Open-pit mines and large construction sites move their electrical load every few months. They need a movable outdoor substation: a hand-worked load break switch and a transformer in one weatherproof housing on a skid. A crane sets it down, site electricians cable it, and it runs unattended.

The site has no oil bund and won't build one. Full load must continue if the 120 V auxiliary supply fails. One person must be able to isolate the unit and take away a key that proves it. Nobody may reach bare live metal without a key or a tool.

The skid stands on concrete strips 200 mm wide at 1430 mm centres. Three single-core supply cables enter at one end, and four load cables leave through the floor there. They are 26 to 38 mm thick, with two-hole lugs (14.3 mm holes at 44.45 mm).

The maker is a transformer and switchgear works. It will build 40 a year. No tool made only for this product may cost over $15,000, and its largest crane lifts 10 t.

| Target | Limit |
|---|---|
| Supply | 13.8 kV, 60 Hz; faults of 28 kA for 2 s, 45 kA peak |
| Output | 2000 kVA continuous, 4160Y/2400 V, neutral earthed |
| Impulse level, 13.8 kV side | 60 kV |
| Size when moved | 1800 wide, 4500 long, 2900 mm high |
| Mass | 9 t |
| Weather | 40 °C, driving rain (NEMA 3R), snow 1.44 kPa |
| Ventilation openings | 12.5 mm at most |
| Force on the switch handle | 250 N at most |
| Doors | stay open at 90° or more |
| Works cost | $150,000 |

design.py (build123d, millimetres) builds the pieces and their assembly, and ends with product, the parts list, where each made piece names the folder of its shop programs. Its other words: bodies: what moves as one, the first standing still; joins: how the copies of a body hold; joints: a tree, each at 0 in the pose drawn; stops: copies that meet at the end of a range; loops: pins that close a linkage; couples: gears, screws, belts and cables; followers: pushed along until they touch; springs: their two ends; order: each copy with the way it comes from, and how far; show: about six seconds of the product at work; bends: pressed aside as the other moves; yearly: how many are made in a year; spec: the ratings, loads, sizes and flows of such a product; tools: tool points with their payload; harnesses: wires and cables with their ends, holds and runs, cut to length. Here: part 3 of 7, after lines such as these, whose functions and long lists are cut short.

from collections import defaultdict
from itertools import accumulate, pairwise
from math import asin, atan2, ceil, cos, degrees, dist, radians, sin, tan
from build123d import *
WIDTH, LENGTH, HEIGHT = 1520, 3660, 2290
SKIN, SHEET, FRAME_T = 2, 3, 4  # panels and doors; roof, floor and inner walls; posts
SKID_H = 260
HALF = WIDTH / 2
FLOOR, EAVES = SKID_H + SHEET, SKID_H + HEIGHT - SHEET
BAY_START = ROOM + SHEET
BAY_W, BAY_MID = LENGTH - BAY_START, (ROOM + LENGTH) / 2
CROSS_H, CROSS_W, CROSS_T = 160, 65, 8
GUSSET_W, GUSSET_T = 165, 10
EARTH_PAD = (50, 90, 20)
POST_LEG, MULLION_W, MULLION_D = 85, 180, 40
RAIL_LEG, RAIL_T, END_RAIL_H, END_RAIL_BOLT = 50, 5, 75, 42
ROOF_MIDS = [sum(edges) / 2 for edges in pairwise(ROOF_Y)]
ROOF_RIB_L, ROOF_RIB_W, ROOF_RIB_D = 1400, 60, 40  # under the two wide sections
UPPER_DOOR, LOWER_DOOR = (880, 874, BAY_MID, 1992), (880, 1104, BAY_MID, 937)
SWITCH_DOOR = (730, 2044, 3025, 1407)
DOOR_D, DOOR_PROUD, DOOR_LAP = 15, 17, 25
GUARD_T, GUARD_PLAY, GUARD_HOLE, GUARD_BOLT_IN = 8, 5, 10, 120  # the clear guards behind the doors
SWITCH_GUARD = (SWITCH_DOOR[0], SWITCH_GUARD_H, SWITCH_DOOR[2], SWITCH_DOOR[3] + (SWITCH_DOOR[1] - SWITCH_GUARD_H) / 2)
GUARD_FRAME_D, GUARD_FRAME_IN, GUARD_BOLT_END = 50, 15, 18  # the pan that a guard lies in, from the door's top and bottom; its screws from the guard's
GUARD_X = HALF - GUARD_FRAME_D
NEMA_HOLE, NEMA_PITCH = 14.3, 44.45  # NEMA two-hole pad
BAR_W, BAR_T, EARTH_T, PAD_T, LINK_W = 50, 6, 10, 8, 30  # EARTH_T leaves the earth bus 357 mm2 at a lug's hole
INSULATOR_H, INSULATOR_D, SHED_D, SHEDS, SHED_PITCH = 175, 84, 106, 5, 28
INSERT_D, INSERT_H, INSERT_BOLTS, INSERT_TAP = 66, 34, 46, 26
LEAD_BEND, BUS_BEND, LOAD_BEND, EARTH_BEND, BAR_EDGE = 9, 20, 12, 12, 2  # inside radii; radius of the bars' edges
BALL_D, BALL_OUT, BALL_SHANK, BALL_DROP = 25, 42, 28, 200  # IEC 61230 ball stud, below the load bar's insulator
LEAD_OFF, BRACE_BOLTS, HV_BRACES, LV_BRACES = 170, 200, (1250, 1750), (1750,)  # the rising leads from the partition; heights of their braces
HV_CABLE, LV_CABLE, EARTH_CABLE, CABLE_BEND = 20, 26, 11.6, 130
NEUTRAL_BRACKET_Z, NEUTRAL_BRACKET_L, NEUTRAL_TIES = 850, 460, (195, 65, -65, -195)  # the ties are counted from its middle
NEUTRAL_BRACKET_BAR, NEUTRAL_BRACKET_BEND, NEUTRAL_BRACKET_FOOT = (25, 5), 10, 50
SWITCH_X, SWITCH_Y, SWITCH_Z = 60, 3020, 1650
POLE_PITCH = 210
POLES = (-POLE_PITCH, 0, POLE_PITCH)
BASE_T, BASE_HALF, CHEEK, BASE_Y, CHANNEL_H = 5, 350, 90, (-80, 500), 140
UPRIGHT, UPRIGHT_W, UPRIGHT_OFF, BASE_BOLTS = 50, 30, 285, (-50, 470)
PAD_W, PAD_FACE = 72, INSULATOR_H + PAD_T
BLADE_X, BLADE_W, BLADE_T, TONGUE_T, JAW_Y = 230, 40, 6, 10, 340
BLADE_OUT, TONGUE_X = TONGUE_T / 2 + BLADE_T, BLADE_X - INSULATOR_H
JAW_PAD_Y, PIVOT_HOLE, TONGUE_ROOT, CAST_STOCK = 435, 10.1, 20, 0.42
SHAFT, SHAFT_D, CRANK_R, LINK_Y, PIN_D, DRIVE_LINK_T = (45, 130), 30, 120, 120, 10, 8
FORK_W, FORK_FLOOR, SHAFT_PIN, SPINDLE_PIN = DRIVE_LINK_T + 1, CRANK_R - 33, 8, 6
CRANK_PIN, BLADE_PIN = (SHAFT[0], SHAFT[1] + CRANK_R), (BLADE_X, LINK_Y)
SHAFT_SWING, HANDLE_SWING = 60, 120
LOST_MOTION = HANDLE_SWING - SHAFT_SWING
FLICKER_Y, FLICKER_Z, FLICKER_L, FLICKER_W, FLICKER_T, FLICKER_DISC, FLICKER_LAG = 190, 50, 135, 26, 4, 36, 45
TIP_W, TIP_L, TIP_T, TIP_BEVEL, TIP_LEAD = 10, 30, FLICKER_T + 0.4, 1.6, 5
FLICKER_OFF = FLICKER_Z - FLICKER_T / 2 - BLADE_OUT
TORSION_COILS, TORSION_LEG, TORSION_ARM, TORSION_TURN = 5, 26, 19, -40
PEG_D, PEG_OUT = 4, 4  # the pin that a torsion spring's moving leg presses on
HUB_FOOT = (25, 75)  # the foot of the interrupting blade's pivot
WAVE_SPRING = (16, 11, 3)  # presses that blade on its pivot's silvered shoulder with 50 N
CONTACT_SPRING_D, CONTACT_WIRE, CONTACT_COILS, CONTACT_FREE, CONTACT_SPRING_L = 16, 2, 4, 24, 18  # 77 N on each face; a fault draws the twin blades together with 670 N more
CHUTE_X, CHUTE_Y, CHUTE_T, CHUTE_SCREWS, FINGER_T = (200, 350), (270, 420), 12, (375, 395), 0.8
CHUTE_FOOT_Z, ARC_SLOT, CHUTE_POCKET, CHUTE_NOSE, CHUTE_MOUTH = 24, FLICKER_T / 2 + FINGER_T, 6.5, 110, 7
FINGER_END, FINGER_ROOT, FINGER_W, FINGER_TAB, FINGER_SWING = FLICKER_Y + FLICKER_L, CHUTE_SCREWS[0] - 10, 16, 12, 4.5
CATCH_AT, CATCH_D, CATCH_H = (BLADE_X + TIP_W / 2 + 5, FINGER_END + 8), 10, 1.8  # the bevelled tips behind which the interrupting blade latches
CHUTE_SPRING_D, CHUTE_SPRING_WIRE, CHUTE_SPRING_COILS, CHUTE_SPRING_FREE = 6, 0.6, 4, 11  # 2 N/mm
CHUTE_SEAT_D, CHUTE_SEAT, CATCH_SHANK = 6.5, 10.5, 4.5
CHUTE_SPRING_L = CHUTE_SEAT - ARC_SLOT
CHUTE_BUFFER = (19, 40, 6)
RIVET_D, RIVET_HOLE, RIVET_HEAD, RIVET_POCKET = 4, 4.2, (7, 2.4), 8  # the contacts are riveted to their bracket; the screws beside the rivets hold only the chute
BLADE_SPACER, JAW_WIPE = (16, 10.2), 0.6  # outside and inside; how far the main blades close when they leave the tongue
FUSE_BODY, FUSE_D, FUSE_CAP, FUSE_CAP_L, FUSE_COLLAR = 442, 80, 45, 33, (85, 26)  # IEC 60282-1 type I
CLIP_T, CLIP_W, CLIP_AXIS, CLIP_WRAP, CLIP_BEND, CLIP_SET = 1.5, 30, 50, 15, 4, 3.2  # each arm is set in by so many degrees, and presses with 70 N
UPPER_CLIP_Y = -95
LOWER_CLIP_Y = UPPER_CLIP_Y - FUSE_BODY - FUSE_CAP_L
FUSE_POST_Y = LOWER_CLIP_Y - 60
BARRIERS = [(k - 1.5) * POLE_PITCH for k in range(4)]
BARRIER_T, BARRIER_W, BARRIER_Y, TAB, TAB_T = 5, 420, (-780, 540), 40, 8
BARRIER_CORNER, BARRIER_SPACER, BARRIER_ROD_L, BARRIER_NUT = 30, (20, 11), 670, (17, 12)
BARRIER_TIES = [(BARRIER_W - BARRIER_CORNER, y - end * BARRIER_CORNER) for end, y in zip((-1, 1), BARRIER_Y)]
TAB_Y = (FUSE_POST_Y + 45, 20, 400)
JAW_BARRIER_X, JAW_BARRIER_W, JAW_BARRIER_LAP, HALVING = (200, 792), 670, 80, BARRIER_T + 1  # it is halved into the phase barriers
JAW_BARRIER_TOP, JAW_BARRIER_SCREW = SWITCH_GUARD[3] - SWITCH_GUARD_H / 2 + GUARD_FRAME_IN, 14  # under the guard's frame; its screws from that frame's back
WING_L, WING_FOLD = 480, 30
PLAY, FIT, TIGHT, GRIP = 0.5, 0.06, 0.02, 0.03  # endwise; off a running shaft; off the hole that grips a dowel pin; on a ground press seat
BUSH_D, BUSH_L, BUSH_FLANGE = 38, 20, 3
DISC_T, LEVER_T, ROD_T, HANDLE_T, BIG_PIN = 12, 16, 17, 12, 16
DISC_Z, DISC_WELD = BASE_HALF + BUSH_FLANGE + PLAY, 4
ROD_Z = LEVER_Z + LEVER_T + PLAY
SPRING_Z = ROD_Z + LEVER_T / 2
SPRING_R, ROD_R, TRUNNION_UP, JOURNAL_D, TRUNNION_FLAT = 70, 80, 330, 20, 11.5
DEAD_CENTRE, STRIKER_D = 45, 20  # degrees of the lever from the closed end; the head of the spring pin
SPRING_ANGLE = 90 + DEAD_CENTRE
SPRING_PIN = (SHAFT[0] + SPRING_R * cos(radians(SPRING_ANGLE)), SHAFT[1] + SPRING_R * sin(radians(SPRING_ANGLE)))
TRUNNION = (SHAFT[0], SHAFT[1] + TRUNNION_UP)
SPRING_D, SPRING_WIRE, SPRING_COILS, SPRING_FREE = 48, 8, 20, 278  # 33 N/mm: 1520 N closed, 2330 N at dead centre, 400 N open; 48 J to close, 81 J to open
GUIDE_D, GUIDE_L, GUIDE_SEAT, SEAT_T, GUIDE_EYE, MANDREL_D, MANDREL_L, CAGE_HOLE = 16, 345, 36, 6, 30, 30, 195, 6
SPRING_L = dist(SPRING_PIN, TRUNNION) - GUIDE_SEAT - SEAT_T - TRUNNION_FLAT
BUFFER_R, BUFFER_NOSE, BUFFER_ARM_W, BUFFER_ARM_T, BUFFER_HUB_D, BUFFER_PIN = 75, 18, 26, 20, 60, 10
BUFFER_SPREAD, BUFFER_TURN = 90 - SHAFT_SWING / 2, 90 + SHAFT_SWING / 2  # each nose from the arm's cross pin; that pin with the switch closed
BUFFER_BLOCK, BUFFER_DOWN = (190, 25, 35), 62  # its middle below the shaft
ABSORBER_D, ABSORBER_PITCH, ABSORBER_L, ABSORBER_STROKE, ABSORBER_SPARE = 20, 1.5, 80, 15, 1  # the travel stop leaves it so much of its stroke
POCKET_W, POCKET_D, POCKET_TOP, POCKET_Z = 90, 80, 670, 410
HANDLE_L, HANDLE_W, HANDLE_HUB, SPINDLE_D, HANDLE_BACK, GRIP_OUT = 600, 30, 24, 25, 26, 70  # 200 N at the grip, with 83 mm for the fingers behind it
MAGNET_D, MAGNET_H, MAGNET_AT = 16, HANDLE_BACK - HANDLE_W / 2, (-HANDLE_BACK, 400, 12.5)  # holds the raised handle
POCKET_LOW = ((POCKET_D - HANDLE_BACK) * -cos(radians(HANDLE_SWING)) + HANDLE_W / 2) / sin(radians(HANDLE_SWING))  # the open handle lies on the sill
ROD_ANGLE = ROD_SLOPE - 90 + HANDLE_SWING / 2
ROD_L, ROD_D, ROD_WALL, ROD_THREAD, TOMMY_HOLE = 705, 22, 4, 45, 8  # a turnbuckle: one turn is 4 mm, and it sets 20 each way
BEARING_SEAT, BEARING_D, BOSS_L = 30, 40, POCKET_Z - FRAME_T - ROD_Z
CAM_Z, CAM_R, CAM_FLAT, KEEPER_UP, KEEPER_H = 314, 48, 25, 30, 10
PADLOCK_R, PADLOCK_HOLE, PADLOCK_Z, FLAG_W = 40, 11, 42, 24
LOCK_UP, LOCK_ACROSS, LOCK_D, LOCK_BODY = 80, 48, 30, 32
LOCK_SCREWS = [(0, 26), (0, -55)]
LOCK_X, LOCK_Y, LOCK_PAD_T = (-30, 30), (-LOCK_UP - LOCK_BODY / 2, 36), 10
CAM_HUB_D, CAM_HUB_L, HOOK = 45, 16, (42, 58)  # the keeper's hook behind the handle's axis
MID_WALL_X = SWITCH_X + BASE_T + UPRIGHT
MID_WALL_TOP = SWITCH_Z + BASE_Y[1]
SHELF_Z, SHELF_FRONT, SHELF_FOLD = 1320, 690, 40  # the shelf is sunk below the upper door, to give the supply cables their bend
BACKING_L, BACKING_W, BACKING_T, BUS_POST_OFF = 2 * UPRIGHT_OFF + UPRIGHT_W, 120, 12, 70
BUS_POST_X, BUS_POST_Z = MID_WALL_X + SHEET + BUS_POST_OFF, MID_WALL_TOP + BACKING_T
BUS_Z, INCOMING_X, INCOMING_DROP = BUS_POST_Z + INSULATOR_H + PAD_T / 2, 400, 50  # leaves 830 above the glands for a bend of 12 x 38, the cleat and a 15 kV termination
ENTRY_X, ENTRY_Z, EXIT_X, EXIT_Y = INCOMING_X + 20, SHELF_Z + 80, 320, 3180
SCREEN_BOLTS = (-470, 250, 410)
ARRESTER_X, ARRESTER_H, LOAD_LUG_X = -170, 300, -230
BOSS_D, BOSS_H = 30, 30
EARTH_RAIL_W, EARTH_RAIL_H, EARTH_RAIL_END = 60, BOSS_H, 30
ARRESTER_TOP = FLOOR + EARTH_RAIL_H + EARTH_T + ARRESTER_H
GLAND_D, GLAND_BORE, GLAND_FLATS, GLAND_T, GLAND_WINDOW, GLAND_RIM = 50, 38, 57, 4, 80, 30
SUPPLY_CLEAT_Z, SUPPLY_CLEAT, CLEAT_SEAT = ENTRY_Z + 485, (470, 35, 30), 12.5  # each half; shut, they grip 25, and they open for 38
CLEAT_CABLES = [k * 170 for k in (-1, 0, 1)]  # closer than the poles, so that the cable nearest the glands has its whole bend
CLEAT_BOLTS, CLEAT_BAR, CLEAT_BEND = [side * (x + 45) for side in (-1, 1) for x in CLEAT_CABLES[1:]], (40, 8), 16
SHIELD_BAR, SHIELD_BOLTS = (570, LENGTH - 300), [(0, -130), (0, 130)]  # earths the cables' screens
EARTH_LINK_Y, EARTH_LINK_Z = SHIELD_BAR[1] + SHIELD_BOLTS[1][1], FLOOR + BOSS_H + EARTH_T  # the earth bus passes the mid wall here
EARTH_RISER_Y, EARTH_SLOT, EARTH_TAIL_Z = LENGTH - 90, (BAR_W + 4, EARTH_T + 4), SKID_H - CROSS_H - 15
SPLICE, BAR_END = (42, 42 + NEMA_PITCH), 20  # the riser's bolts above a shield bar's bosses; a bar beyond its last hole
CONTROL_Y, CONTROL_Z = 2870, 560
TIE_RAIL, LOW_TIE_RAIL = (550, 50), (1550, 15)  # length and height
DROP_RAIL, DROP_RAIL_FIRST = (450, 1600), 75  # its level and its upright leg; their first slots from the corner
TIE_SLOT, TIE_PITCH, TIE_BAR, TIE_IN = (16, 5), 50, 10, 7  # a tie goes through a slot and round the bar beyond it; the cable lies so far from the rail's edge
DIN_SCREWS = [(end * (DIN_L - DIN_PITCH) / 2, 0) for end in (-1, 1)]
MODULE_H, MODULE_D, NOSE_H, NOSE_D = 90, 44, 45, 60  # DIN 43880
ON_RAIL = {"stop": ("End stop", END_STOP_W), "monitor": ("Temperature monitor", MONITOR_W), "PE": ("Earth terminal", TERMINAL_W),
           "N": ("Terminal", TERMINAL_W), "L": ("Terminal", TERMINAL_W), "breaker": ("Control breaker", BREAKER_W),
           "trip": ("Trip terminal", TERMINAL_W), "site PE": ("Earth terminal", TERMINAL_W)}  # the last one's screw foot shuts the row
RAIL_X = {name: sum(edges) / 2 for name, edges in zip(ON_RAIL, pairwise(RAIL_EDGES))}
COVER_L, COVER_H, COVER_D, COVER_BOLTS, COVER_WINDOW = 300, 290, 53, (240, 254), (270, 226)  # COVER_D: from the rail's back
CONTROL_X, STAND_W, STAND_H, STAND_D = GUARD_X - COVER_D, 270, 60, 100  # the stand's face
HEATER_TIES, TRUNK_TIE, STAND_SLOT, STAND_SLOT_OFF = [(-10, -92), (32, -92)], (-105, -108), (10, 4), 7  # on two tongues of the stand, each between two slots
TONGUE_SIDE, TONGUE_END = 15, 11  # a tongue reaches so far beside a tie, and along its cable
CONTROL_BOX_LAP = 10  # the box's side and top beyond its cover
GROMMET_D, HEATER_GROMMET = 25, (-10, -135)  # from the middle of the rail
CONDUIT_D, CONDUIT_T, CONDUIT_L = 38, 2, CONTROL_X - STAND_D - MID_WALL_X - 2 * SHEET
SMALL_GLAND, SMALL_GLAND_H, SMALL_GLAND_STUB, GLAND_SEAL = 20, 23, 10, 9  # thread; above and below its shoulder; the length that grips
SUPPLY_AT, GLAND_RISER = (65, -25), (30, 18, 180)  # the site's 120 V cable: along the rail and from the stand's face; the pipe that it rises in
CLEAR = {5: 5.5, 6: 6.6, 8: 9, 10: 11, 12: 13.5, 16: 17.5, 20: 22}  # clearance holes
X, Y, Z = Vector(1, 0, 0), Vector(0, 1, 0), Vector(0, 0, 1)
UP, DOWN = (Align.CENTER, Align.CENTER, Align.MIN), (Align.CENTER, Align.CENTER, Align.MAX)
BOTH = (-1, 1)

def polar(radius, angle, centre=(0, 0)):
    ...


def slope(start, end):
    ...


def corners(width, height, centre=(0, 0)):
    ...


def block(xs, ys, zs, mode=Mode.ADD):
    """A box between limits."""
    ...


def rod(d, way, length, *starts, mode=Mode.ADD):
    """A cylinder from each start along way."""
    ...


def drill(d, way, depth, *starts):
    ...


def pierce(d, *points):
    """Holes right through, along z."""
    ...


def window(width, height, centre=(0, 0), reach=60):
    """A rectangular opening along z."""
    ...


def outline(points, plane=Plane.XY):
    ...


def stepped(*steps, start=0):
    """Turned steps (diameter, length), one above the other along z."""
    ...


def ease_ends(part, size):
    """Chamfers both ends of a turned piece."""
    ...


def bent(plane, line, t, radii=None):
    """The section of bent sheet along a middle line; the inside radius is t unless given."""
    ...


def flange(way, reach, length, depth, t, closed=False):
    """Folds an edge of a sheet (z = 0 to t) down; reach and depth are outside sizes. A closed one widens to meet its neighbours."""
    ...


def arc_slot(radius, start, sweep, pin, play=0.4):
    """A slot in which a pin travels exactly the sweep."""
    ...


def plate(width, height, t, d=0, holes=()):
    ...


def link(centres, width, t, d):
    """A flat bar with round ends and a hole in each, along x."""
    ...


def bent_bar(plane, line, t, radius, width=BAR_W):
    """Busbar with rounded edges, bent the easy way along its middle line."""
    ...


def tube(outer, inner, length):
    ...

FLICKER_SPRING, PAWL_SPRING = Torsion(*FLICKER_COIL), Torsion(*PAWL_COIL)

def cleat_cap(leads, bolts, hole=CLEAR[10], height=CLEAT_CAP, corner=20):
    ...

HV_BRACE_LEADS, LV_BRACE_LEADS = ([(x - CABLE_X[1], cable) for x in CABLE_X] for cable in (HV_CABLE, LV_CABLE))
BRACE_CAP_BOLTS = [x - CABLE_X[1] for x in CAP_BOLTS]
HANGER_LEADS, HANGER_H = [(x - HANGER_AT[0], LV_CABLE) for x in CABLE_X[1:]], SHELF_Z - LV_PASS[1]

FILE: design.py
def make_lv_brace_cap():
    return cleat_cap(LV_BRACE_LEADS, BRACE_CAP_BOLTS)


def make_lead_hanger():
    """The upper half of a twin cleat under the shelf."""
    return cleat_cap(HANGER_LEADS, [0], height=HANGER_H, corner=0)


def make_lead_hanger_cap():
    return cleat_cap(HANGER_LEADS, [0], hole=10)


NEUTRAL_BRACKET_LEG = [(NEUTRAL_BRACKET_FOOT, NEUTRAL_BRACKET_BAR[1] / 2), (0, NEUTRAL_BRACKET_BAR[1] / 2), (0, LEAD_OFF - (LV_CABLE + NEUTRAL_BRACKET_BAR[1]) / 2)]
NEUTRAL_BRACKET_LINE = [(side * (NEUTRAL_BRACKET_L / 2 - inward), y) for side in BOTH for inward, y in NEUTRAL_BRACKET_LEG[::-side]]


def make_neutral_bracket():
    """The neutral lead is tied along it on its way down; its feet are welded on the partition, y = 0."""
    width, t = NEUTRAL_BRACKET_BAR
    with BuildPart() as part:
        extrude(bent(Plane.XY, NEUTRAL_BRACKET_LINE, t, [NEUTRAL_BRACKET_BEND] * 4), width / 2, both=True)
    return part.part


def tie_rail(length, height):
    """A strip that is stitch welded on its edge, y = 0; a cable is tied to its face, z = 0."""
    with BuildPart() as part:
        with BuildSketch() as sketch:
            Rectangle(length, height, align=(Align.CENTER, Align.MIN))
            fillet(sketch.vertices().group_by(Axis.Y)[-1], 8)
            with Locations((0, height - TIE_BAR)), GridLocations(TIE_PITCH, 0, length // TIE_PITCH, 1):
                Rectangle(*TIE_SLOT, align=(Align.CENTER, Align.MAX), mode=Mode.SUBTRACT)
        extrude(amount=-SHEET)
    return part.part


def make_tie_rail():
    return tie_rail(*TIE_RAIL)


def make_low_tie_rail():
    return tie_rail(*LOW_TIE_RAIL)


def make_drop_rail():
    """A tie rail with one fold, which leads the sensors' multicore down the partition, z = 0, and along it."""
    (across, up), height, middle = DROP_RAIL, TIE_RAIL[1], -SHEET / 2
    with BuildPart() as part:
        extrude(bent(Plane.XY, [(middle, up), (middle, middle), (across, middle)], SHEET), height, Z)
        for plane, leg in zip((Plane.XZ, Plane.YZ), DROP_RAIL):
            fillet(part.faces().sort_by(Axis((0, 0, 0), plane.x_dir))[-1].edges().sort_by(Axis.Z)[-1], 8)
            with BuildSketch(plane), Locations(*((along, height - TIE_BAR) for along in range(DROP_RAIL_FIRST, leg, TIE_PITCH))):
                Rectangle(*TIE_SLOT, align=(Align.CENTER, Align.MAX))
            extrude(amount=SHEET, both=True, mode=Mode.SUBTRACT)
    return part.part


def make_supply_cleat():
    """One of the two halves that grip the three supply cables under their terminations; y = 0 on the split."""
    with BuildPart() as part:
        Box(*SUPPLY_CLEAT, align=(Align.CENTER, Align.MIN, Align.CENTER))
        pierce(GLAND_BORE, *((x, CLEAT_SEAT - GLAND_BORE / 2) for x in CLEAT_CABLES))
        drill(CLEAR[8], Y, SUPPLY_CLEAT[1], *((x, 0, 0) for x in CLEAT_BOLTS))
    return part.part


CLEAT_REACH = ENTRY_X - SUPPLY_CLEAT[1] - MID_WALL_X - SHEET
CLEAT_LINE = [(side * BACKING_L / 2, y) for side in BOTH for y in (CLEAT_REACH - CLEAT_BAR[1] / 2, 0)[::side]]


def make_cleat_bracket():
    """The cleat's bolts go into it from the door's side; y = 0 on the mid wall."""
    width, t = CLEAT_BAR
    with BuildPart() as part:
        extrude(bent(Plane.XY, CLEAT_LINE, t, [CLEAT_BEND] * 2), width / 2, both=True)
        drill(8, -Y, t, *((x, CLEAT_REACH, 0) for x in CLEAT_BOLTS))
    return part.part


def make_bus_barrier():
    """Closes the room above the mid wall; y = 0 on its bolts."""
    foot = MID_WALL_TOP - 20
    with BuildPart() as part:
        block((BAY_START + 5 - BAY_MID, LENGTH - RAIL_LEG - 5 - BAY_MID), (-20, EAVES - 5 - foot), (0, BARRIER_T))
        with BuildSketch():
            with Locations(*((SWITCH_Y + pole - BAY_MID, EAVES - foot) for pole in POLES)):
                RectangleRounded(BAR_W + 20, 2 * (EAVES - BUS_Z + 15), 10)
            with Locations((ROOF_MIDS[-1] - BAY_MID, EAVES - foot)):
                RectangleRounded(ROOF_RIB_W + 10, 2 * ROOF_RIB_D + 10, 10)
            with Locations((SWITCH_Y - BAY_MID, BUS_POST_Z - BACKING_W / 2 - foot)):
                RectangleRounded(BACKING_L + 10, BACKING_W + 10, 10)
        extrude(amount=BARRIER_T, mode=Mode.SUBTRACT)
        pierce(CLEAR[6], *((x, 0) for x in SCREEN_BOLTS))
    return part.part


EARTH_BAR_HOLES = [(0, y) for y in (*POLES, UPRIGHT_OFF, EARTH_LINK_Y - SWITCH_Y)]  # the arresters, the switch's earth bar, the link


def arrester_bar(width, t, d):
    with BuildPart() as part:
        block((-width / 2, width / 2), (POLES[0] - EARTH_RAIL_END, EARTH_BAR_HOLES[-1][1] + EARTH_RAIL_END), (0, t))
        pierce(d, *EARTH_BAR_HOLES)
    return part.part


def make_arrester_rail():
    return arrester_bar(EARTH_RAIL_W, EARTH_RAIL_H, 12)


def make_earth_bar():
    return arrester_bar(BAR_W, EARTH_T, CLEAR[12])


def make_earth_link():
    """Takes the earth bus from the lower shield bar through the mid wall to the arresters' bar."""
    span = SHIELD_BAR[0] - ARRESTER_X
    return plate(span + BAR_W, BAR_W, EARTH_T, CLEAR[12], [(end * span / 2, 0) for end in BOTH])


BONDED_BOLTS = (BASE_BOLTS[0], FUSE_POST_Y - 45)
SWITCH_EARTH_LINE = [(SWITCH_X - EARTH_T / 2, SWITCH_Z + BONDED_BOLTS[0] + BAR_END), *((x, EARTH_LINK_Z + EARTH_T / 2) for x in (SWITCH_X - EARTH_T / 2, ARRESTER_X - BAR_W / 2))]


def make_switch_earth_bar():
    """Lies on bare seats of the switch frame and the fuse channel, and takes a flashover down to the earth bus."""
    with BuildPart() as part:
        add(bent_bar(Plane.XZ, SWITCH_EARTH_LINE, EARTH_T, EARTH_BEND))
        drill(CLEAR[10], -X, EARTH_T, *((SWITCH_X, 0, SWITCH_Z + y) for y in BONDED_BOLTS))
        drill(CLEAR[12], Z, EARTH_T, (ARRESTER_X, 0, EARTH_LINK_Z))
    return part.part


SHIELD_TURN, EARTH_PAD_Y, EARTH_PAD_Z = EARTH_RISER_Y - EARTH_T - SHIELD_BAR[1], LENGTH + GUSSET_T + EARTH_PAD[2], SKID_H - CROSS_H / 2
SHIELD_LINE = [(SHIELD_BOLTS[0][1] - BAR_W / 2, EARTH_T / 2), (SHIELD_TURN, EARTH_T / 2), (SHIELD_TURN, SPLICE[1] + BAR_END)]
SHIELD_Z = (FLOOR + BOSS_H, SHELF_Z + SHEET + BOSS_H)
TAIL_OUT, TAIL_PAD = EARTH_PAD_Y + EARTH_T / 2 - EARTH_RISER_Y, [EARTH_PAD_Z - SHIELD_Z[0] + end * NEMA_PITCH / 2 for end in BOTH]
TAIL_LINE = [(EARTH_T, SPLICE[1] + BAR_END), *((y, EARTH_TAIL_Z - SHIELD_Z[0]) for y in (EARTH_T, TAIL_OUT)), (TAIL_OUT, TAIL_PAD[1] + BAR_END)]


def make_shield_bar():
    """Two NEMA two-hole places for the cables' screens; its end turns up to the earth riser."""
    with BuildPart() as part:
        add(bent_bar(Plane.YZ, SHIELD_LINE, EARTH_T, EARTH_BEND))
        pierce(CLEAR[12], *SHIELD_BOLTS)
        pierce(NEMA_HOLE, *((0, (k - 1.5) * NEMA_PITCH) for k in range(4)))
        drill(NEMA_HOLE, Y, EARTH_T, *((0, SHIELD_TURN - EARTH_T / 2, z) for z in SPLICE))
    return part.part


def make_earth_riser():
    """Joins the two shield bars through the shelf."""
    rise = SHIELD_Z[1] - SHIELD_Z[0]
    return plate(BAR_W, round(rise + NEMA_PITCH) + 2 * BAR_END, EARTH_T, NEMA_HOLE, [(0, (end * rise + k * NEMA_PITCH) / 2) for end in BOTH for k in BOTH])


def make_earth_tail():
    """Takes the earth bus through the floor and under the cross member to the skid's pad, where the site's earth is bolted on."""
    with BuildPart() as part:
        add(bent_bar(Plane.YZ, TAIL_LINE, EARTH_T, EARTH_BEND))
        for y, levels in ((EARTH_T, SPLICE), (TAIL_OUT, TAIL_PAD)):
            drill(NEMA_HOLE, Y, EARTH_T, *((0, y - EARTH_T / 2, z) for z in levels))
    return part.part


def make_control_box():
    """A back, a side and a top. With the floor, the partition and the door's frames they shut the 120 V parts and their cables in earthed steel."""
    side, top, t = COVER_L / 2 + CONTROL_BOX_LAP, COVER_H / 2 + CONTROL_BOX_LAP, SHEET
    partition, floor, back, front = BAY_START - CONTROL_Y, FLOOR - CONTROL_Z, -STAND_D - t / 2, HALF - FRAME_T - CONTROL_X
    width, height, y, z = LOWER_DOOR
    with BuildPart() as part:
        extrude(bent(Plane.XZ.offset(-floor), [(partition, back), (side - t / 2, back), (side - t / 2, front)], t), top - 2 * t - floor, Y)
        extrude(bent(Plane.YZ.offset(partition), [(floor, back), (top - t / 2, back), (top - t / 2, front)], t), side - 2 * t - partition, X)
        block((partition, side), (top - t, top), (back + 2.5 * t, front))  # the top laps over the side
        block((side - t, side), (floor, top - t - 0.3), (back + 2.5 * t, front))
        window(width, height - 2 * GUARD_FRAME_IN, (y - CONTROL_Y, z - CONTROL_Z, front), 2 * GUARD_FRAME_D)  # round the guard's frame
        window(4 * FRAME_T, 2 * t, (partition, top, front), 2 * POST_LEG)  # round the return of the doors' frame
        pierce(GROMMET_D, HEATER_GROMMET)
    return part.part


def make_control_stand():
    """Holds the rail forward from the box's back; the cables are tied to its two tongues. The origin is the middle of the rail."""
    side, face = (STAND_W - SHEET) / 2, -SHEET / 2
    ((left, low), (right, _)), (x, y) = HEATER_TIES, TRUNK_TIE
    with BuildPart() as part:
        extrude(bent(Plane.XZ, [(-side, -STAND_D), (-side, face), (side, face), (side, -STAND_D)], SHEET), STAND_H / 2, both=True)
        block((left - TONGUE_SIDE, right + TONGUE_SIDE), (low - TONGUE_END, 0), (-SHEET, 0))
        block((x - TONGUE_END, x + TONGUE_END), (y - TONGUE_SIDE, 0), (-SHEET, 0))
        fillet(part.edges().filter_by(Axis.Z).filter_by(lambda edge: edge.center().Y < -STAND_H), 4)
        for off in (-STAND_SLOT_OFF, STAND_SLOT_OFF):
            window(*STAND_SLOT, (x, y + off))
            for across, up in HEATER_TIES:
                window(*STAND_SLOT[::-1], (across + off, up))
        pierce(5, *DIN_SCREWS)
    return part.part


def make_gland_riser():
    """A pipe on the floor of the control box; it brings the gland of the site's cable up to where a spanner reaches it."""
    with BuildPart() as part:
        add(tube(*GLAND_RISER))
        drill(SMALL_GLAND, -Z, SMALL_GLAND_STUB + 5, (0, 0, GLAND_RISER[2]))  # gland thread M20 x 1.5
    return part.part


def make_conduit():
    """Takes the heater's cable across the cable compartment, from the control box to the mid wall."""
    return tube(CONDUIT_D, CONDUIT_D - 2 * CONDUIT_T, CONDUIT_L)

def make_control_cover():
    """Shuts the control box; the devices' noses show through it."""
    with BuildPart() as part:
        with BuildSketch():
            RectangleRounded(COVER_L, COVER_H, 12)
        extrude(amount=SKIN)
        for device in ("monitor", "breaker"):
            window(ON_RAIL[device][1] + 1, NOSE_H + 1, (RAIL_X[device], 0))
        pierce(CLEAR[8], *corners(*COVER_BOLTS))  # wide, so that the windows find the noses
    return part.part


# ---------------------------------------------------------------- load break switch

def switch_channel(ys, cheek, posts, bolts):
    """A base plate with both sides folded forward, drilled for rows of insulators and for the uprights."""
    back, side = -BASE_T / 2, BASE_HALF - BASE_T / 2
    section = bent(Plane.XZ.offset(-sum(ys) / 2), [(cheek, -side), (back, -side), (back, side), (cheek, side)], BASE_T)
    extrude(section, (ys[1] - ys[0]) / 2, both=True)
    drill(CLEAR[10], -X, BASE_T, *((0, y, pole + side * INSERT_BOLTS / 2) for y in posts for pole in POLES for side in BOTH))
    drill(CLEAR[10], -X, BASE_T, *((0, y, end * UPRIGHT_OFF) for y in bolts for end in BOTH))


def make_switch_frame():
    with BuildPart() as part:
        switch_channel(BASE_Y, CHEEK, (0, JAW_Y), BASE_BOLTS)
        pierce(BUSH_D, SHAFT)
        drill(BIG_PIN, -Z, BASE_T, (*polar(SPRING_R, -90, SHAFT), BASE_HALF))
        drill(32, -Z, BASE_T, (*TRUNNION, BASE_HALF))
    return part.part


def make_fuse_channel():
    with BuildPart() as part:
        switch_channel((-CHANNEL_H / 2, CHANNEL_H / 2), TAB, [0], [-45])
    return part.part


def make_barrier_tab():
    return plate(TAB, TAB, TAB_T, 8, [(0, 0)])


def make_phase_barrier():
    with BuildPart() as part:
        block((2, BARRIER_W), BARRIER_Y, (-BARRIER_T / 2, BARRIER_T / 2))
        fillet(part.edges().filter_by(Axis.Z).group_by(Axis.X)[-1], BARRIER_CORNER)
        with BuildSketch():
            SlotCenterPoint((0, SHAFT[1]), SHAFT, SHAFT_D + 6)
            with Locations((BARRIER_W, JAW_BARRIER_TOP - BARRIER_T / 2 - SWITCH_Z)):
                SlotCenterToCenter(JAW_BARRIER_LAP * 2, HALVING)
        extrude(amount=BARRIER_T, both=True, mode=Mode.SUBTRACT)
        pierce(CLEAR[8], *((TAB / 2, y) for y in TAB_Y))
        pierce(CLEAR[10], *BARRIER_TIES)
    return part.part


JAW_BARRIER_SCREWS = [(SWITCH_X + GUARD_X - FRAME_T + JAW_BARRIER_SCREW, SWITCH_Y - SWITCH_DOOR[2] + side * (SWITCH_GUARD[0] / 2 - GUARD_BOLT_IN)) for side in BOTH]
WING_X, WING_Y = WING_L / 2 + 2 * FRAME_T - HALF, (BAY_START + FRAME_T, LENGTH - FRAME_T)


def make_jaw_barrier():
    """A roof over the fuses, from the guard frame's sill back to the hinge terminals: no arm gets up past it to the live jaws."""
    with BuildPart() as part:
        block(JAW_BARRIER_X, [SWITCH_Y - SWITCH_DOOR[2] + side * JAW_BARRIER_W / 2 for side in BOTH], (0, BARRIER_T))
        with BuildSketch(), Locations(*((0, y) for y in BARRIERS)):
            SlotCenterToCenter(2 * (BARRIER_W - JAW_BARRIER_LAP), HALVING)
        extrude(amount=BARRIER_T, mode=Mode.SUBTRACT)
        pierce(CLEAR[8], *JAW_BARRIER_SCREWS)
    return part.part


def barrier_wing(end, wall_y):
    """Carries the jaw barrier on from the door's opening to the wall at that end; y = 0 on its fold."""
    opening = SWITCH_DOOR[2] + end * (SWITCH_DOOR[0] / 2 - DOOR_LAP)
    block((-WING_L / 2, WING_L / 2), (opening - wall_y, -end * 2 * SHEET), (0, SHEET))
    flange(Y * end, 0, WING_L, WING_FOLD, SHEET)


def make_inner_barrier_wing():
    with BuildPart() as part:
        barrier_wing(-1, WING_Y[0])
    return part.part


def make_outer_barrier_wing():
    """Notched round the handle's pocket."""
    with BuildPart() as part:
        barrier_wing(1, WING_Y[1])
        window(2 * (POCKET_D + FRAME_T), POCKET_W + 2 * (FRAME_T + PLAY), (-HALF - WING_X, SWITCH_Y + POCKET_Z + POCKET_W / 2 - WING_Y[1]))
    return part.part


def make_barrier_spacer():
    """Holds the free corners of two barriers apart, on an insulating tie rod."""
    return tube(*BARRIER_SPACER, POLE_PITCH - BARRIER_T)


def terminal_pad(part, ys):
    """Adds the plate to a terminal's tongue; x = 0 on its insulator."""
    with BuildSketch(Plane.YZ.offset(-CAST_STOCK)) as sketch, Locations((sum(ys) / 2, 0)):
        RectangleRounded(ys[1] - ys[0], PAD_W, 10)
    extrude(sketch.sketch, PAD_T + CAST_STOCK)
    fillet(part.faces().filter_by(Axis.X).sort_by(Axis.X)[1].inner_wires()[0].edges(), 2)


def ground_terminal(casting):
    """The casting with its back and both sides of its tongue ground, drilled for the insulator's bolts."""
    add(casting)
    block((-CAST_STOCK, 0), (-200, 200), (-PAD_W, PAD_W), Mode.SUBTRACT)
    for side in BOTH:
        block((TONGUE_ROOT, INSULATOR_H), (-PAD_W, PAD_W), (side * TONGUE_T / 2, side * TONGUE_T), Mode.SUBTRACT)
        drill(CLEAR[10], X, PAD_T, (0, 0, side * INSERT_BOLTS / 2))


def hinge_casting():
    with BuildPart() as part:
        with BuildSketch():
            Rectangle(TONGUE_X, 44, align=(Align.MIN, Align.CENTER))
            with Locations((TONGUE_X, 0)):
                Circle(22)
        extrude(amount=TONGUE_T / 2 + CAST_STOCK, both=True)
        terminal_pad(part, (UPPER_CLIP_Y - 16, 35))
    return part.part


def make_hinge_terminal():
    """Carries the blades on its tongue and the upper fuse clip on its pad."""
    with BuildPart() as part:
        ground_terminal(hinge_casting())
        pierce(PIVOT_HOLE, (TONGUE_X, 0))
        drill(CLEAR[10], X, PAD_T, (0, UPPER_CLIP_Y, 0))
    return part.part


def break_casting():
    side = TONGUE_T / 2 + CAST_STOCK
    with BuildPart() as part:
        block((0, TONGUE_X - 12), (-30, 30), (-side, side))
        for y, tip in ((-20, TONGUE_X + 28), (20, TONGUE_X + 48)):
            half = [(0, side), (tip - 4 * (2 + CAST_STOCK), side), (tip, TONGUE_T / 2 - 2)]  # lead-in of 1 in 4
            extrude(outline(half + [(x, -z) for x, z in half[::-1]], Plane.XZ.offset(-y)), 10, both=True)
        terminal_pad(part, (-35, JAW_PAD_Y - JAW_Y + NEMA_PITCH + 20))
    return part.part


def make_break_terminal():
    """A slotted tongue whose longer prong takes the closing arc, and a NEMA pad."""
    with BuildPart() as part:
        ground_terminal(break_casting())
        drill(NEMA_HOLE, X, PAD_T, *((0, JAW_PAD_Y - JAW_Y + y, 0) for y in (0, NEMA_PITCH)))
        drill(6, X, PAD_T, *((0, y - JAW_Y, CHUTE_FOOT_Z) for y in CHUTE_SCREWS))
    return part.part


def make_main_blade():
    with BuildPart() as part:
        with BuildSketch():
            SlotCenterPoint((0, JAW_Y / 2 + 6), (0, 0), BLADE_W)
        extrude(amount=BLADE_T)
        pierce(PIVOT_HOLE, (0, 0), (0, FLICKER_Y), Vector(FLICKER_SPRING.stop) + Y * FLICKER_Y, (0, JAW_Y))
        pierce(PIN_D, (0, LINK_Y))
    return part.part


def make_blade_spacer():
    return tube(*BLADE_SPACER, TONGUE_T)


def make_jaw_spacer():
    """Shorter than the tongue is thick, so that the contact spring presses the closed blades on the tongue."""
    return tube(*BLADE_SPACER, TONGUE_T - JAW_WIPE)


def clip_end(d):
    """Turned steps that end a pin: an E-clip's groove and the land beyond it."""
    groove, _, t = E_CLIPS[d]
    return (groove, t + 0.05), (d - FIT, 3)


def headed_pin(head, grip):
    with BuildPart() as part:
        stepped((head, 3), (PIN_D - FIT, grip), *clip_end(PIN_D), start=-3)
        ease_ends(part, 0.5)
    return part.part


def make_link_pin():
    return headed_pin(16, 2 * BLADE_OUT + 0.2)


def make_contact_pin():
    """The blades turn on its plain shank; its length sets the force of the spring under its head."""
    return headed_pin(CONTACT_SPRING_D + 2, CONTACT_SPRING_L + 2 * BLADE_OUT)


def make_contact_spring():
    return tube(CONTACT_SPRING_D, CONTACT_SPRING_D - 2 * CONTACT_WIRE, CONTACT_SPRING_L)


def make_drive_link():
    return link(dist(CRANK_PIN, BLADE_PIN), 26, DRIVE_LINK_T, PIN_D)


def make_pole_crank():
    """An insulating fork, cross-pinned to the shaft."""
    flank = [polar(radius, degrees(asin(15 / CRANK_R)), (0, y)) for radius, y in ((30, 0), (15, CRANK_R))]
    with BuildPart() as part:
        with BuildSketch():
            Circle(30)
            Polygon(*flank, *((-x, y) for x, y in flank[::-1]), align=None)
            with Locations((0, CRANK_R)):
                Circle(15)
        extrude(amount=BLADE_OUT, both=True)
        block((-30, 30), (FORK_FLOOR, CRANK_R + 15), (-FORK_W / 2, FORK_W / 2), Mode.SUBTRACT)
        pierce(SHAFT_D, (0, 0))
        pierce(PIN_D, (0, CRANK_R))
        drill(SHAFT_PIN, X, 60, (-30, 0, 0))
    return part.part


def pivot_stud(spring, foot, height, journal, thread, depth):
    """Carries a torsion spring and, beyond it, an arm; it is bolted on from behind."""
    neck = spring.height + 2 * PLAY
    with BuildPart() as part:
        stepped((foot, height - neck), (16, neck), (PIN_D - FIT, journal), *clip_end(PIN_D))
        chamfer(part.edges().sort_by(Axis.Z)[-1], 0.5)
        drill(thread, Z, depth, (0, 0, 0))
    return part.part


def flicker_hub_turning():
    return pivot_stud(FLICKER_SPRING, round(dist((0, 0), HUB_FOOT)) + 1, FLICKER_OFF, FLICKER_T + WAVE_SPRING[2], 10, 16)


def make_flicker_hub():
    """Its deep foot holds the stop pin against the blade's blow."""
    with BuildPart() as part:
        add(flicker_hub_turning())
        Box(*HUB_FOOT, 4 * FLICKER_OFF, mode=Mode.INTERSECT)
        pierce(FLICKER_SPRING.stop_d - TIGHT, FLICKER_SPRING.stop)
    return part.part


def make_flicker_blade():
    """The interrupting blade: it stays in the chute until the stop pin reaches the end of its slot. It tapers, to be quick."""
    stop = FLICKER_SPRING.stop
    with BuildPart() as part:
        with BuildSketch():
            Circle(FLICKER_DISC)
            Polygon((-FLICKER_W / 2, 0), (FLICKER_W / 2, 0), (TIP_W / 2, FLICKER_L), (-TIP_W / 2, FLICKER_L), align=None)
            add(arc_slot(dist((0, 0), stop), slope((0, 0), stop) - FLICKER_LAG, FLICKER_LAG, FLICKER_SPRING.stop_d), mode=Mode.SUBTRACT)
        extrude(amount=FLICKER_T / 2, both=True)
        pierce(PIN_D, (0, 0))
        pierce(PEG_D - TIGHT, FLICKER_SPRING.peg)
    return part.part


def make_arcing_tip():
    """Its long bevel wedges the chute's contacts apart on closing; its short one latches behind them."""
    nose = TIP_T / 2 - TIP_BEVEL
    half = [(TIP_W / 2, nose), (TIP_W / 2 - TIP_BEVEL, TIP_T / 2), (TIP_LEAD - TIP_W / 2, TIP_T / 2), (-TIP_W / 2, nose)]
    with BuildPart() as part:
        extrude(outline(half + [(x, -z) for x, z in half[::-1]], Plane.XZ), TIP_L, Y)
    return part.part


def torsion_spring(spring):
    """A coil with two straight legs; its load winds it tighter."""
    with BuildPart() as part:
        add(tube(2 * spring.radius + spring.pitch, 2 * spring.radius - spring.pitch, spring.height))
        for end, z in zip(BOTH, spring.ends):
            rod(spring.wire, Y * end, TORSION_LEG, (spring.radius, 0, z))
    return part.part


def make_flicker_spring():
    return torsion_spring(FLICKER_SPRING)


def make_chute_bracket():
    """x = 0 on the break terminal's pad, y = 0 between its screws, z = 0 in the chute's middle plane."""
    reach, pitch = BLADE_X - PAD_FACE, CHUTE_SCREWS[1] - CHUTE_SCREWS[0]
    with BuildPart() as part:
        extrude(bent(Plane.XZ, [(FLICKER_T / 2, 14 - FLICKER_Z), (FLICKER_T / 2, 0), (reach + FINGER_W + 10, 0)], FLICKER_T), pitch, both=True)
        for d, x in ((RIVET_HOLE, reach), (CLEAR[5], reach + FINGER_W)):
            pierce(d, *((x, end * pitch / 2) for end in BOTH))
        drill(CLEAR[6], X, FLICKER_T, *((0, end * pitch / 2, CHUTE_FOOT_Z - FLICKER_Z) for end in BOTH))
    return part.part


def make_chute_contact():
    """A cantilever strip with a wide root, and a tab for its tip; y = 0 at its free end."""
    length, root = CHUTE_SCREWS[1] + 10 - FINGER_END, FINGER_ROOT - FINGER_END
    with BuildPart() as part:
        with BuildSketch() as sketch, Locations((-FINGER_W / 2, 0)):
            Rectangle(FINGER_W, length, align=Align.MIN)
            Rectangle(FINGER_W + FINGER_TAB, FINGER_W, align=Align.MIN)
            with Locations((0, root)):
                Rectangle(2 * FINGER_W, length - root, align=Align.MIN)
            fillet(sketch.vertices(), 3)
        extrude(amount=FINGER_T / 2, both=True)
        for d, x in ((RIVET_HOLE, 0), (CLEAR[5], FINGER_W)):
            pierce(d, *((x, y - FINGER_END) for y in CHUTE_SCREWS))
        pierce(CATCH_SHANK + 0.1, (CATCH_AT[0] - BLADE_X, CATCH_AT[1] - FINGER_END))
    return part.part


def make_chute_tip():
    """The closing blade wedges a pair of these apart, and they shut behind it; the shank passes the strip and locates the spring."""
    with BuildPart() as part:
        Cylinder(CATCH_D / 2, CATCH_H, align=UP)
        chamfer(part.edges().sort_by(Axis.Z)[-1], CATCH_H - 1)
        Cylinder(CATCH_SHANK / 2, FINGER_T + 2, align=DOWN)
    return part.part


def make_chute_spring():
    return tube(CHUTE_SPRING_D, CHUTE_SPRING_D - 2 * CHUTE_SPRING_WIRE, CHUTE_SPRING_L)


def make_chute_buffer():
    """Stops the closing interrupting blade just behind its latch."""
    return plate(*CHUTE_BUFFER)


def make_outer_chute_half():
    """Gas-evolving wall of the arc slot; the origin is the chute's lower back corner in its middle plane."""
    width, height = CHUTE_X[1] - CHUTE_X[0], CHUTE_Y[1] - CHUTE_Y[0]
    x, root = BLADE_X - CHUTE_X[0], FINGER_ROOT - CHUTE_Y[0]
    with BuildPart() as part:
        with BuildSketch() as sketch:
            Rectangle(width, height, align=Align.MIN)
            fillet(sketch.vertices().sort_by_distance((width, 0))[0], CHUTE_NOSE)
        extrude(amount=CHUTE_T)
        chamfer(part.edges().group_by(Axis.Z)[0].sort_by_distance((width, 0))[:3], CHUTE_MOUTH)  # leads the blade in from 7 to either side
        block((0, width), (0, height - 13), (0, ARC_SLOT), Mode.SUBTRACT)
        with BuildSketch(), Locations((x + FINGER_TAB / 2, root)):  # room for the contact to spring
            RectangleRounded(FINGER_W + FINGER_TAB + 6, 46, 5, align=(Align.CENTER, Align.MAX))
        extrude(amount=CHUTE_POCKET, mode=Mode.SUBTRACT)
        drill(CHUTE_SEAT_D, Z, CHUTE_SEAT, (CATCH_AT[0] - CHUTE_X[0], CATCH_AT[1] - CHUTE_Y[0], 0))
        drill(RIVET_POCKET, Z, CHUTE_POCKET, *((x, y - CHUTE_Y[0], 0) for y in CHUTE_SCREWS))
        pierce(CLEAR[5], *((x + FINGER_W, y - CHUTE_Y[0]) for y in CHUTE_SCREWS), (width - 20, height - 6.5))
    return part.part


def make_inner_chute_half():
    with BuildPart() as part:
        add(make_outer_chute_half())
        mirror(about=Plane.XY, mode=Mode.REPLACE)
    return part.part


def make_fuse_clip():
    """Sprung clip for a 45 mm cap (IEC 60282-1), with flared lips; the fuse lies along z."""
    crest, lean = (FUSE_CAP + CLIP_T) / 2 / cos(radians(CLIP_WRAP)), tan(radians(CLIP_WRAP))
    half = [(CLIP_AXIS + 24, crest + 4), (CLIP_AXIS + 11, crest - 11 * lean), (CLIP_AXIS, crest), (CLIP_AXIS - 25, crest - 25 * lean), (CLIP_T / 2, crest - 25 * lean)]
    radii = [CLIP_BEND, FUSE_CAP / 2, CLIP_BEND, CLIP_BEND]
    with BuildPart() as part:
        extrude(bent(Plane.XY, half + [(x, -y) for x, y in half[::-1]], CLIP_T, radii + radii[::-1]), CLIP_W / 2, both=True)
        drill(CLEAR[10], X, CLIP_T, (0, 0, 0))
    return part.part


LOAD_FACE, LOAD_FOOT = SWITCH_X - INSULATOR_H, ARRESTER_TOP - SWITCH_Z - FUSE_POST_Y
LOAD_LINE = [(PAD_T / 2, LOWER_CLIP_Y - FUSE_POST_Y + 16), (PAD_T / 2, LOAD_FOOT + PAD_T / 2), (LOAD_FACE - LOAD_LUG_X + 20, LOAD_FOOT + PAD_T / 2)]


def make_load_bar():
    """From the lower fuse clip down to the arrester and the transformer's lead; the origin is on its insulator."""
    with BuildPart() as part:
        add(bent_bar(Plane.XY, LOAD_LINE, PAD_T, LOAD_BEND))
        drill(CLEAR[10], X, PAD_T, (0, LOWER_CLIP_Y - FUSE_POST_Y, 0))
        drill(CLEAR[12], X, PAD_T, (0, 0, 0), (0, -BALL_DROP, 0))
        drill(CLEAR[12], Y, PAD_T, *((LOAD_FACE - x, LOAD_FOOT, 0) for x in (ARRESTER_X, LOAD_LUG_X)))
    return part.part


# ---------------------------------------------------------------- spring mechanism

BUFFER_ARM_Z, BUFFER_PIN_WAY = -DISC_Z - BUFFER_ARM_T / 2, Vector(polar(1, BUFFER_TURN))
HANDLE_Z, FLAG_Z = (POCKET_Z + z + PLAY + HANDLE_T / 2 for z in (PLAY, PADLOCK_Z + FRAME_T))
SPINDLE_PINS = (CAM_Z + HANDLE_T + CAM_HUB_L / 2, ROD_Z - PLAY - HANDLE_T / 2, HANDLE_Z + HANDLE_T + PLAY, FLAG_Z)  # cam, crank, dog, flag
SECTOR_Z = POCKET_Z + POCKET_W + FRAME_T + BOSS_L + PLAY + HANDLE_T / 2
BRACKET_W = 2 * (SPRING_Z - BASE_HALF)
BUFFER_AT = Vector(SHAFT[0], SHAFT[1] - BUFFER_DOWN, -BASE_HALF - BUFFER_BLOCK[2] / 2)


def pinned_shaft(d, start, end, pin, stations):
    with BuildPart() as part:
        stepped((d - FIT, end - start), start=start)
        chamfer(part.edges().filter_by(GeomType.CIRCLE), 1.5)
        drill(pin - TIGHT, X, d, *((-d / 2, 0, z) for z in stations))
    return part.part


def make_switch_shaft():
    with BuildPart() as part:
        add(pinned_shaft(SHAFT_D, BUFFER_ARM_Z - 18, SPRING_Z + 12, SHAFT_PIN, (*POLES, SPRING_Z)))
        drill(BUFFER_PIN - TIGHT, BUFFER_PIN_WAY, SHAFT_D, Z * BUFFER_ARM_Z - BUFFER_PIN_WAY * SHAFT_D / 2)
    return part.part


def make_shaft_bush():
    """Flanged plain bearing, 30 x 38 x 20."""
    with BuildPart() as part:
        stepped((BUSH_D + 0.04, BUSH_L - BUSH_FLANGE), (46, BUSH_FLANGE), start=BUSH_FLANGE - BUSH_L)
        chamfer(part.edges().sort_by(Axis.Z)[0], 1)
        pierce(SHAFT_D, (0, 0))
    return part.part


def make_shaft_collar():
    with BuildPart() as part:
        Cylinder(25, LEVER_T)
        ease_ends(part, 1)
        pierce(SHAFT_D, (0, 0))
        drill(SHAFT_PIN, X, 50, (-25, 0, 0))
    return part.part


def make_drive_disc():
    """One slot lets the spring pin fly 15 degrees past dead centre before it strikes the closed switch open; the other is the travel stop."""
    with BuildPart() as part:
        with BuildSketch():
            Circle(SPRING_R + 22)
            add(arc_slot(SPRING_R, SPRING_ANGLE - LOST_MOTION - 0.5, LOST_MOTION + 1, STRIKER_D, play=2), mode=Mode.SUBTRACT)
            add(arc_slot(SPRING_R, -90, SHAFT_SWING, BIG_PIN, play=1), mode=Mode.SUBTRACT)
        extrude(amount=DISC_T)
        pierce(SHAFT_D, (0, 0))
        chamfer(part.edges(Select.LAST).filter_by(GeomType.CIRCLE), DISC_WELD)  # the welds lie in these, dressed flush for the bush and the lever
    return part.part


def make_travel_stop():
    with BuildPart() as part:
        stepped((24, 5), (BIG_PIN, DISC_Z + DISC_T - PLAY - BASE_HALF + BASE_T), start=-5)
        ease_ends(part, 1)
    return part.part


def make_buffer_arm():
    """At each end of the shaft's swing one nose runs onto a shock absorber."""
    with BuildPart() as part:
        with BuildSketch():
            Circle(BUFFER_HUB_D / 2)
            for side in BOTH:
                Rectangle(BUFFER_R, BUFFER_ARM_W, side * BUFFER_SPREAD, align=(Align.MIN, Align.CENTER))
                with Locations(polar(BUFFER_R, side * BUFFER_SPREAD)):
                    Circle(BUFFER_NOSE)
        extrude(amount=BUFFER_ARM_T / 2, both=True)
        pierce(SHAFT_D, (0, 0))
        drill(BUFFER_PIN, X, BUFFER_HUB_D, (-BUFFER_HUB_D / 2, 0, 0))
    return part.part


def make_buffer_block():
    with BuildPart() as part:
        Box(*BUFFER_BLOCK)
        drill(ABSORBER_D, Y, BUFFER_BLOCK[1], *((side * BUFFER_R, -BUFFER_BLOCK[1] / 2, 0) for side in BOTH))
    return part.part


def arms(hub, ends):
    """A hub with a tapered arm to each (radius, angle)."""
    with BuildSketch() as sketch:
        Circle(hub)
        for radius, angle in ends:
            Polygon((0, 4 - hub), (radius, -BIG_PIN), (radius, BIG_PIN), (0, hub - 4), align=None, rotation=angle)
            with Locations(polar(radius, angle)):
                Circle(BIG_PIN)
                Circle(BIG_PIN / 2, mode=Mode.SUBTRACT)
    return sketch.sketch


def make_spring_lever():
    """Turns freely on the shaft."""
    with BuildPart() as part:
        extrude(arms(30, [(SPRING_R, SPRING_ANGLE), (ROD_R, ROD_ANGLE)]), LEVER_T)
        pierce(BUSH_D, (0, 0))
    return part.part


def make_lever_bush():
    return tube(BUSH_D + 0.04, SHAFT_D, LEVER_T)


SPRING_PIN_SEAT, ROD_PIN_SEAT = (0, LEVER_T), (-HANDLE_T, 0)


def crank_pin(seat, eye_t, stock=0, head=()):
    """A press seat between two levels, with stock for grinding, and a journal for an eye."""
    with BuildPart() as part:
        stepped((BIG_PIN + GRIP + stock, seat[1] - seat[0]), (BIG_PIN - FIT, eye_t + PLAY + 0.2), *clip_end(BIG_PIN), start=seat[0])
        if head:
            stepped(head, start=seat[0] - head[1])
        ease_ends(part, 0.8)
    return part.part


def make_spring_pin(stock=0):
    """Pressed into the lever up to its head, which drives the disc; its other end carries the spring guide."""
    return crank_pin(SPRING_PIN_SEAT, LEVER_T, stock, (STRIKER_D, DISC_T))


def make_rod_pin():
    return crank_pin(ROD_PIN_SEAT, ROD_T)


def make_spring_guide():
    """An eye, the spring's lower seat, a mandrel that keeps it straight, and a stem along z that slides in the trunnion."""
    with BuildPart() as part:
        stepped((GUIDE_EYE, GUIDE_SEAT - SEAT_T + BIG_PIN), start=-BIG_PIN)
        Box(GUIDE_EYE, LEVER_T, 100, mode=Mode.INTERSECT)
        stepped((SPRING_D, SEAT_T), (MANDREL_D, MANDREL_L), (GUIDE_D - FIT, GUIDE_L - GUIDE_SEAT - MANDREL_L), start=GUIDE_SEAT - SEAT_T)
        chamfer(part.edges().sort_by(Axis.Z)[-1], 2)
        drill(BIG_PIN, Y, LEVER_T, (0, -LEVER_T / 2, 0))
        # A pin through this hole cages the pressed spring under the trunnion while the strut is fitted or taken out.
        drill(CAGE_HOLE, Y, GUIDE_D, (0, -GUIDE_D / 2, dist(SPRING_PIN, TRUNNION) + TRUNNION_FLAT + SEAT_T + CAGE_HOLE / 2))
    return part.part


def make_main_spring():
    return tube(SPRING_D, SPRING_D - 2 * SPRING_WIRE, SPRING_L)


def make_trunnion():
    """The spring's upper seat, which rocks on two journals along y."""
    inside = BRACKET_W - 2 * BASE_T - 2 * PLAY
    with BuildPart() as part:
        block((-SPRING_D / 2, SPRING_D / 2), (-inside / 2, inside / 2), (-TRUNNION_FLAT - SEAT_T, TRUNNION_FLAT + SEAT_T))
        pierce(GUIDE_D, (0, 0))
        for side in BOTH:
            drill(12, Y * -side, 22, (0, side * inside / 2, 0))
    return part.part


def make_trunnion_journal():
    return tube(JOURNAL_D - FIT, 12.2, BASE_T + 2 * PLAY)


def make_spring_bracket():
    back, side = -BASE_T / 2, (BRACKET_W - BASE_T) / 2
    with BuildPart() as part:
        extrude(bent(Plane.XZ, [(70, -side), (back, -side), (back, side), (70, side)], BASE_T), 40, both=True)
        pierce(JOURNAL_D, (SHAFT[0], 0))
    return part.part


def make_operating_rod():
    """A pipe, tapped right-hand and left-hand. With the switch open, it is turned until the lock's bolt stands in the middle of the sector's hole."""
    with BuildPart() as part:
        Cylinder(ROD_D / 2, ROD_L)
        pierce(ROD_D - 2 * ROD_WALL, (0, 0))
        for end in BOTH:
            drill(16, Z * -end, ROD_THREAD, (0, 0, end * ROD_L / 2))
        drill(TOMMY_HOLE, X, ROD_D, (-ROD_D / 2, 0, ROD_L / 2 - 2 * ROD_THREAD))
    return part.part


# ---------------------------------------------------------------- handle and interlocks; the origin is on the handle's axis

def make_handle_pocket():
    back, front = -HANDLE_BACK - FRAME_T / 2, POCKET_D - HANDLE_BACK - FRAME_T
    near, far = -FRAME_T / 2, POCKET_W + FRAME_T / 2
    section = bent(Plane.XZ.offset((POCKET_LOW - POCKET_TOP) / 2), [(front, near), (back, near), (back, far), (front, far)], FRAME_T)
    with BuildPart() as part:
        extrude(section, (POCKET_TOP + POCKET_LOW) / 2, both=True)
        pierce(BEARING_SEAT, (0, 0))
        drill(LOCK_D + 1, -X, FRAME_T, (-HANDLE_BACK, LOCK_UP, LOCK_ACROSS))
        drill(CLEAR[5], -X, FRAME_T, MAGNET_AT)
    return part.part


def make_lock_pad():  # gives the lock's bolts their thread
    with BuildPart() as part:
        block(LOCK_X, LOCK_Y, (0, LOCK_PAD_T))
        fillet(part.edges().filter_by(Axis.Z), 5)
        pierce(LOCK_D + 1, (0, 0))
        pierce(6, *LOCK_SCREWS)
    return part.part


def make_pocket_end():
    return plate(POCKET_D, POCKET_W + 2 * FRAME_T, FRAME_T)
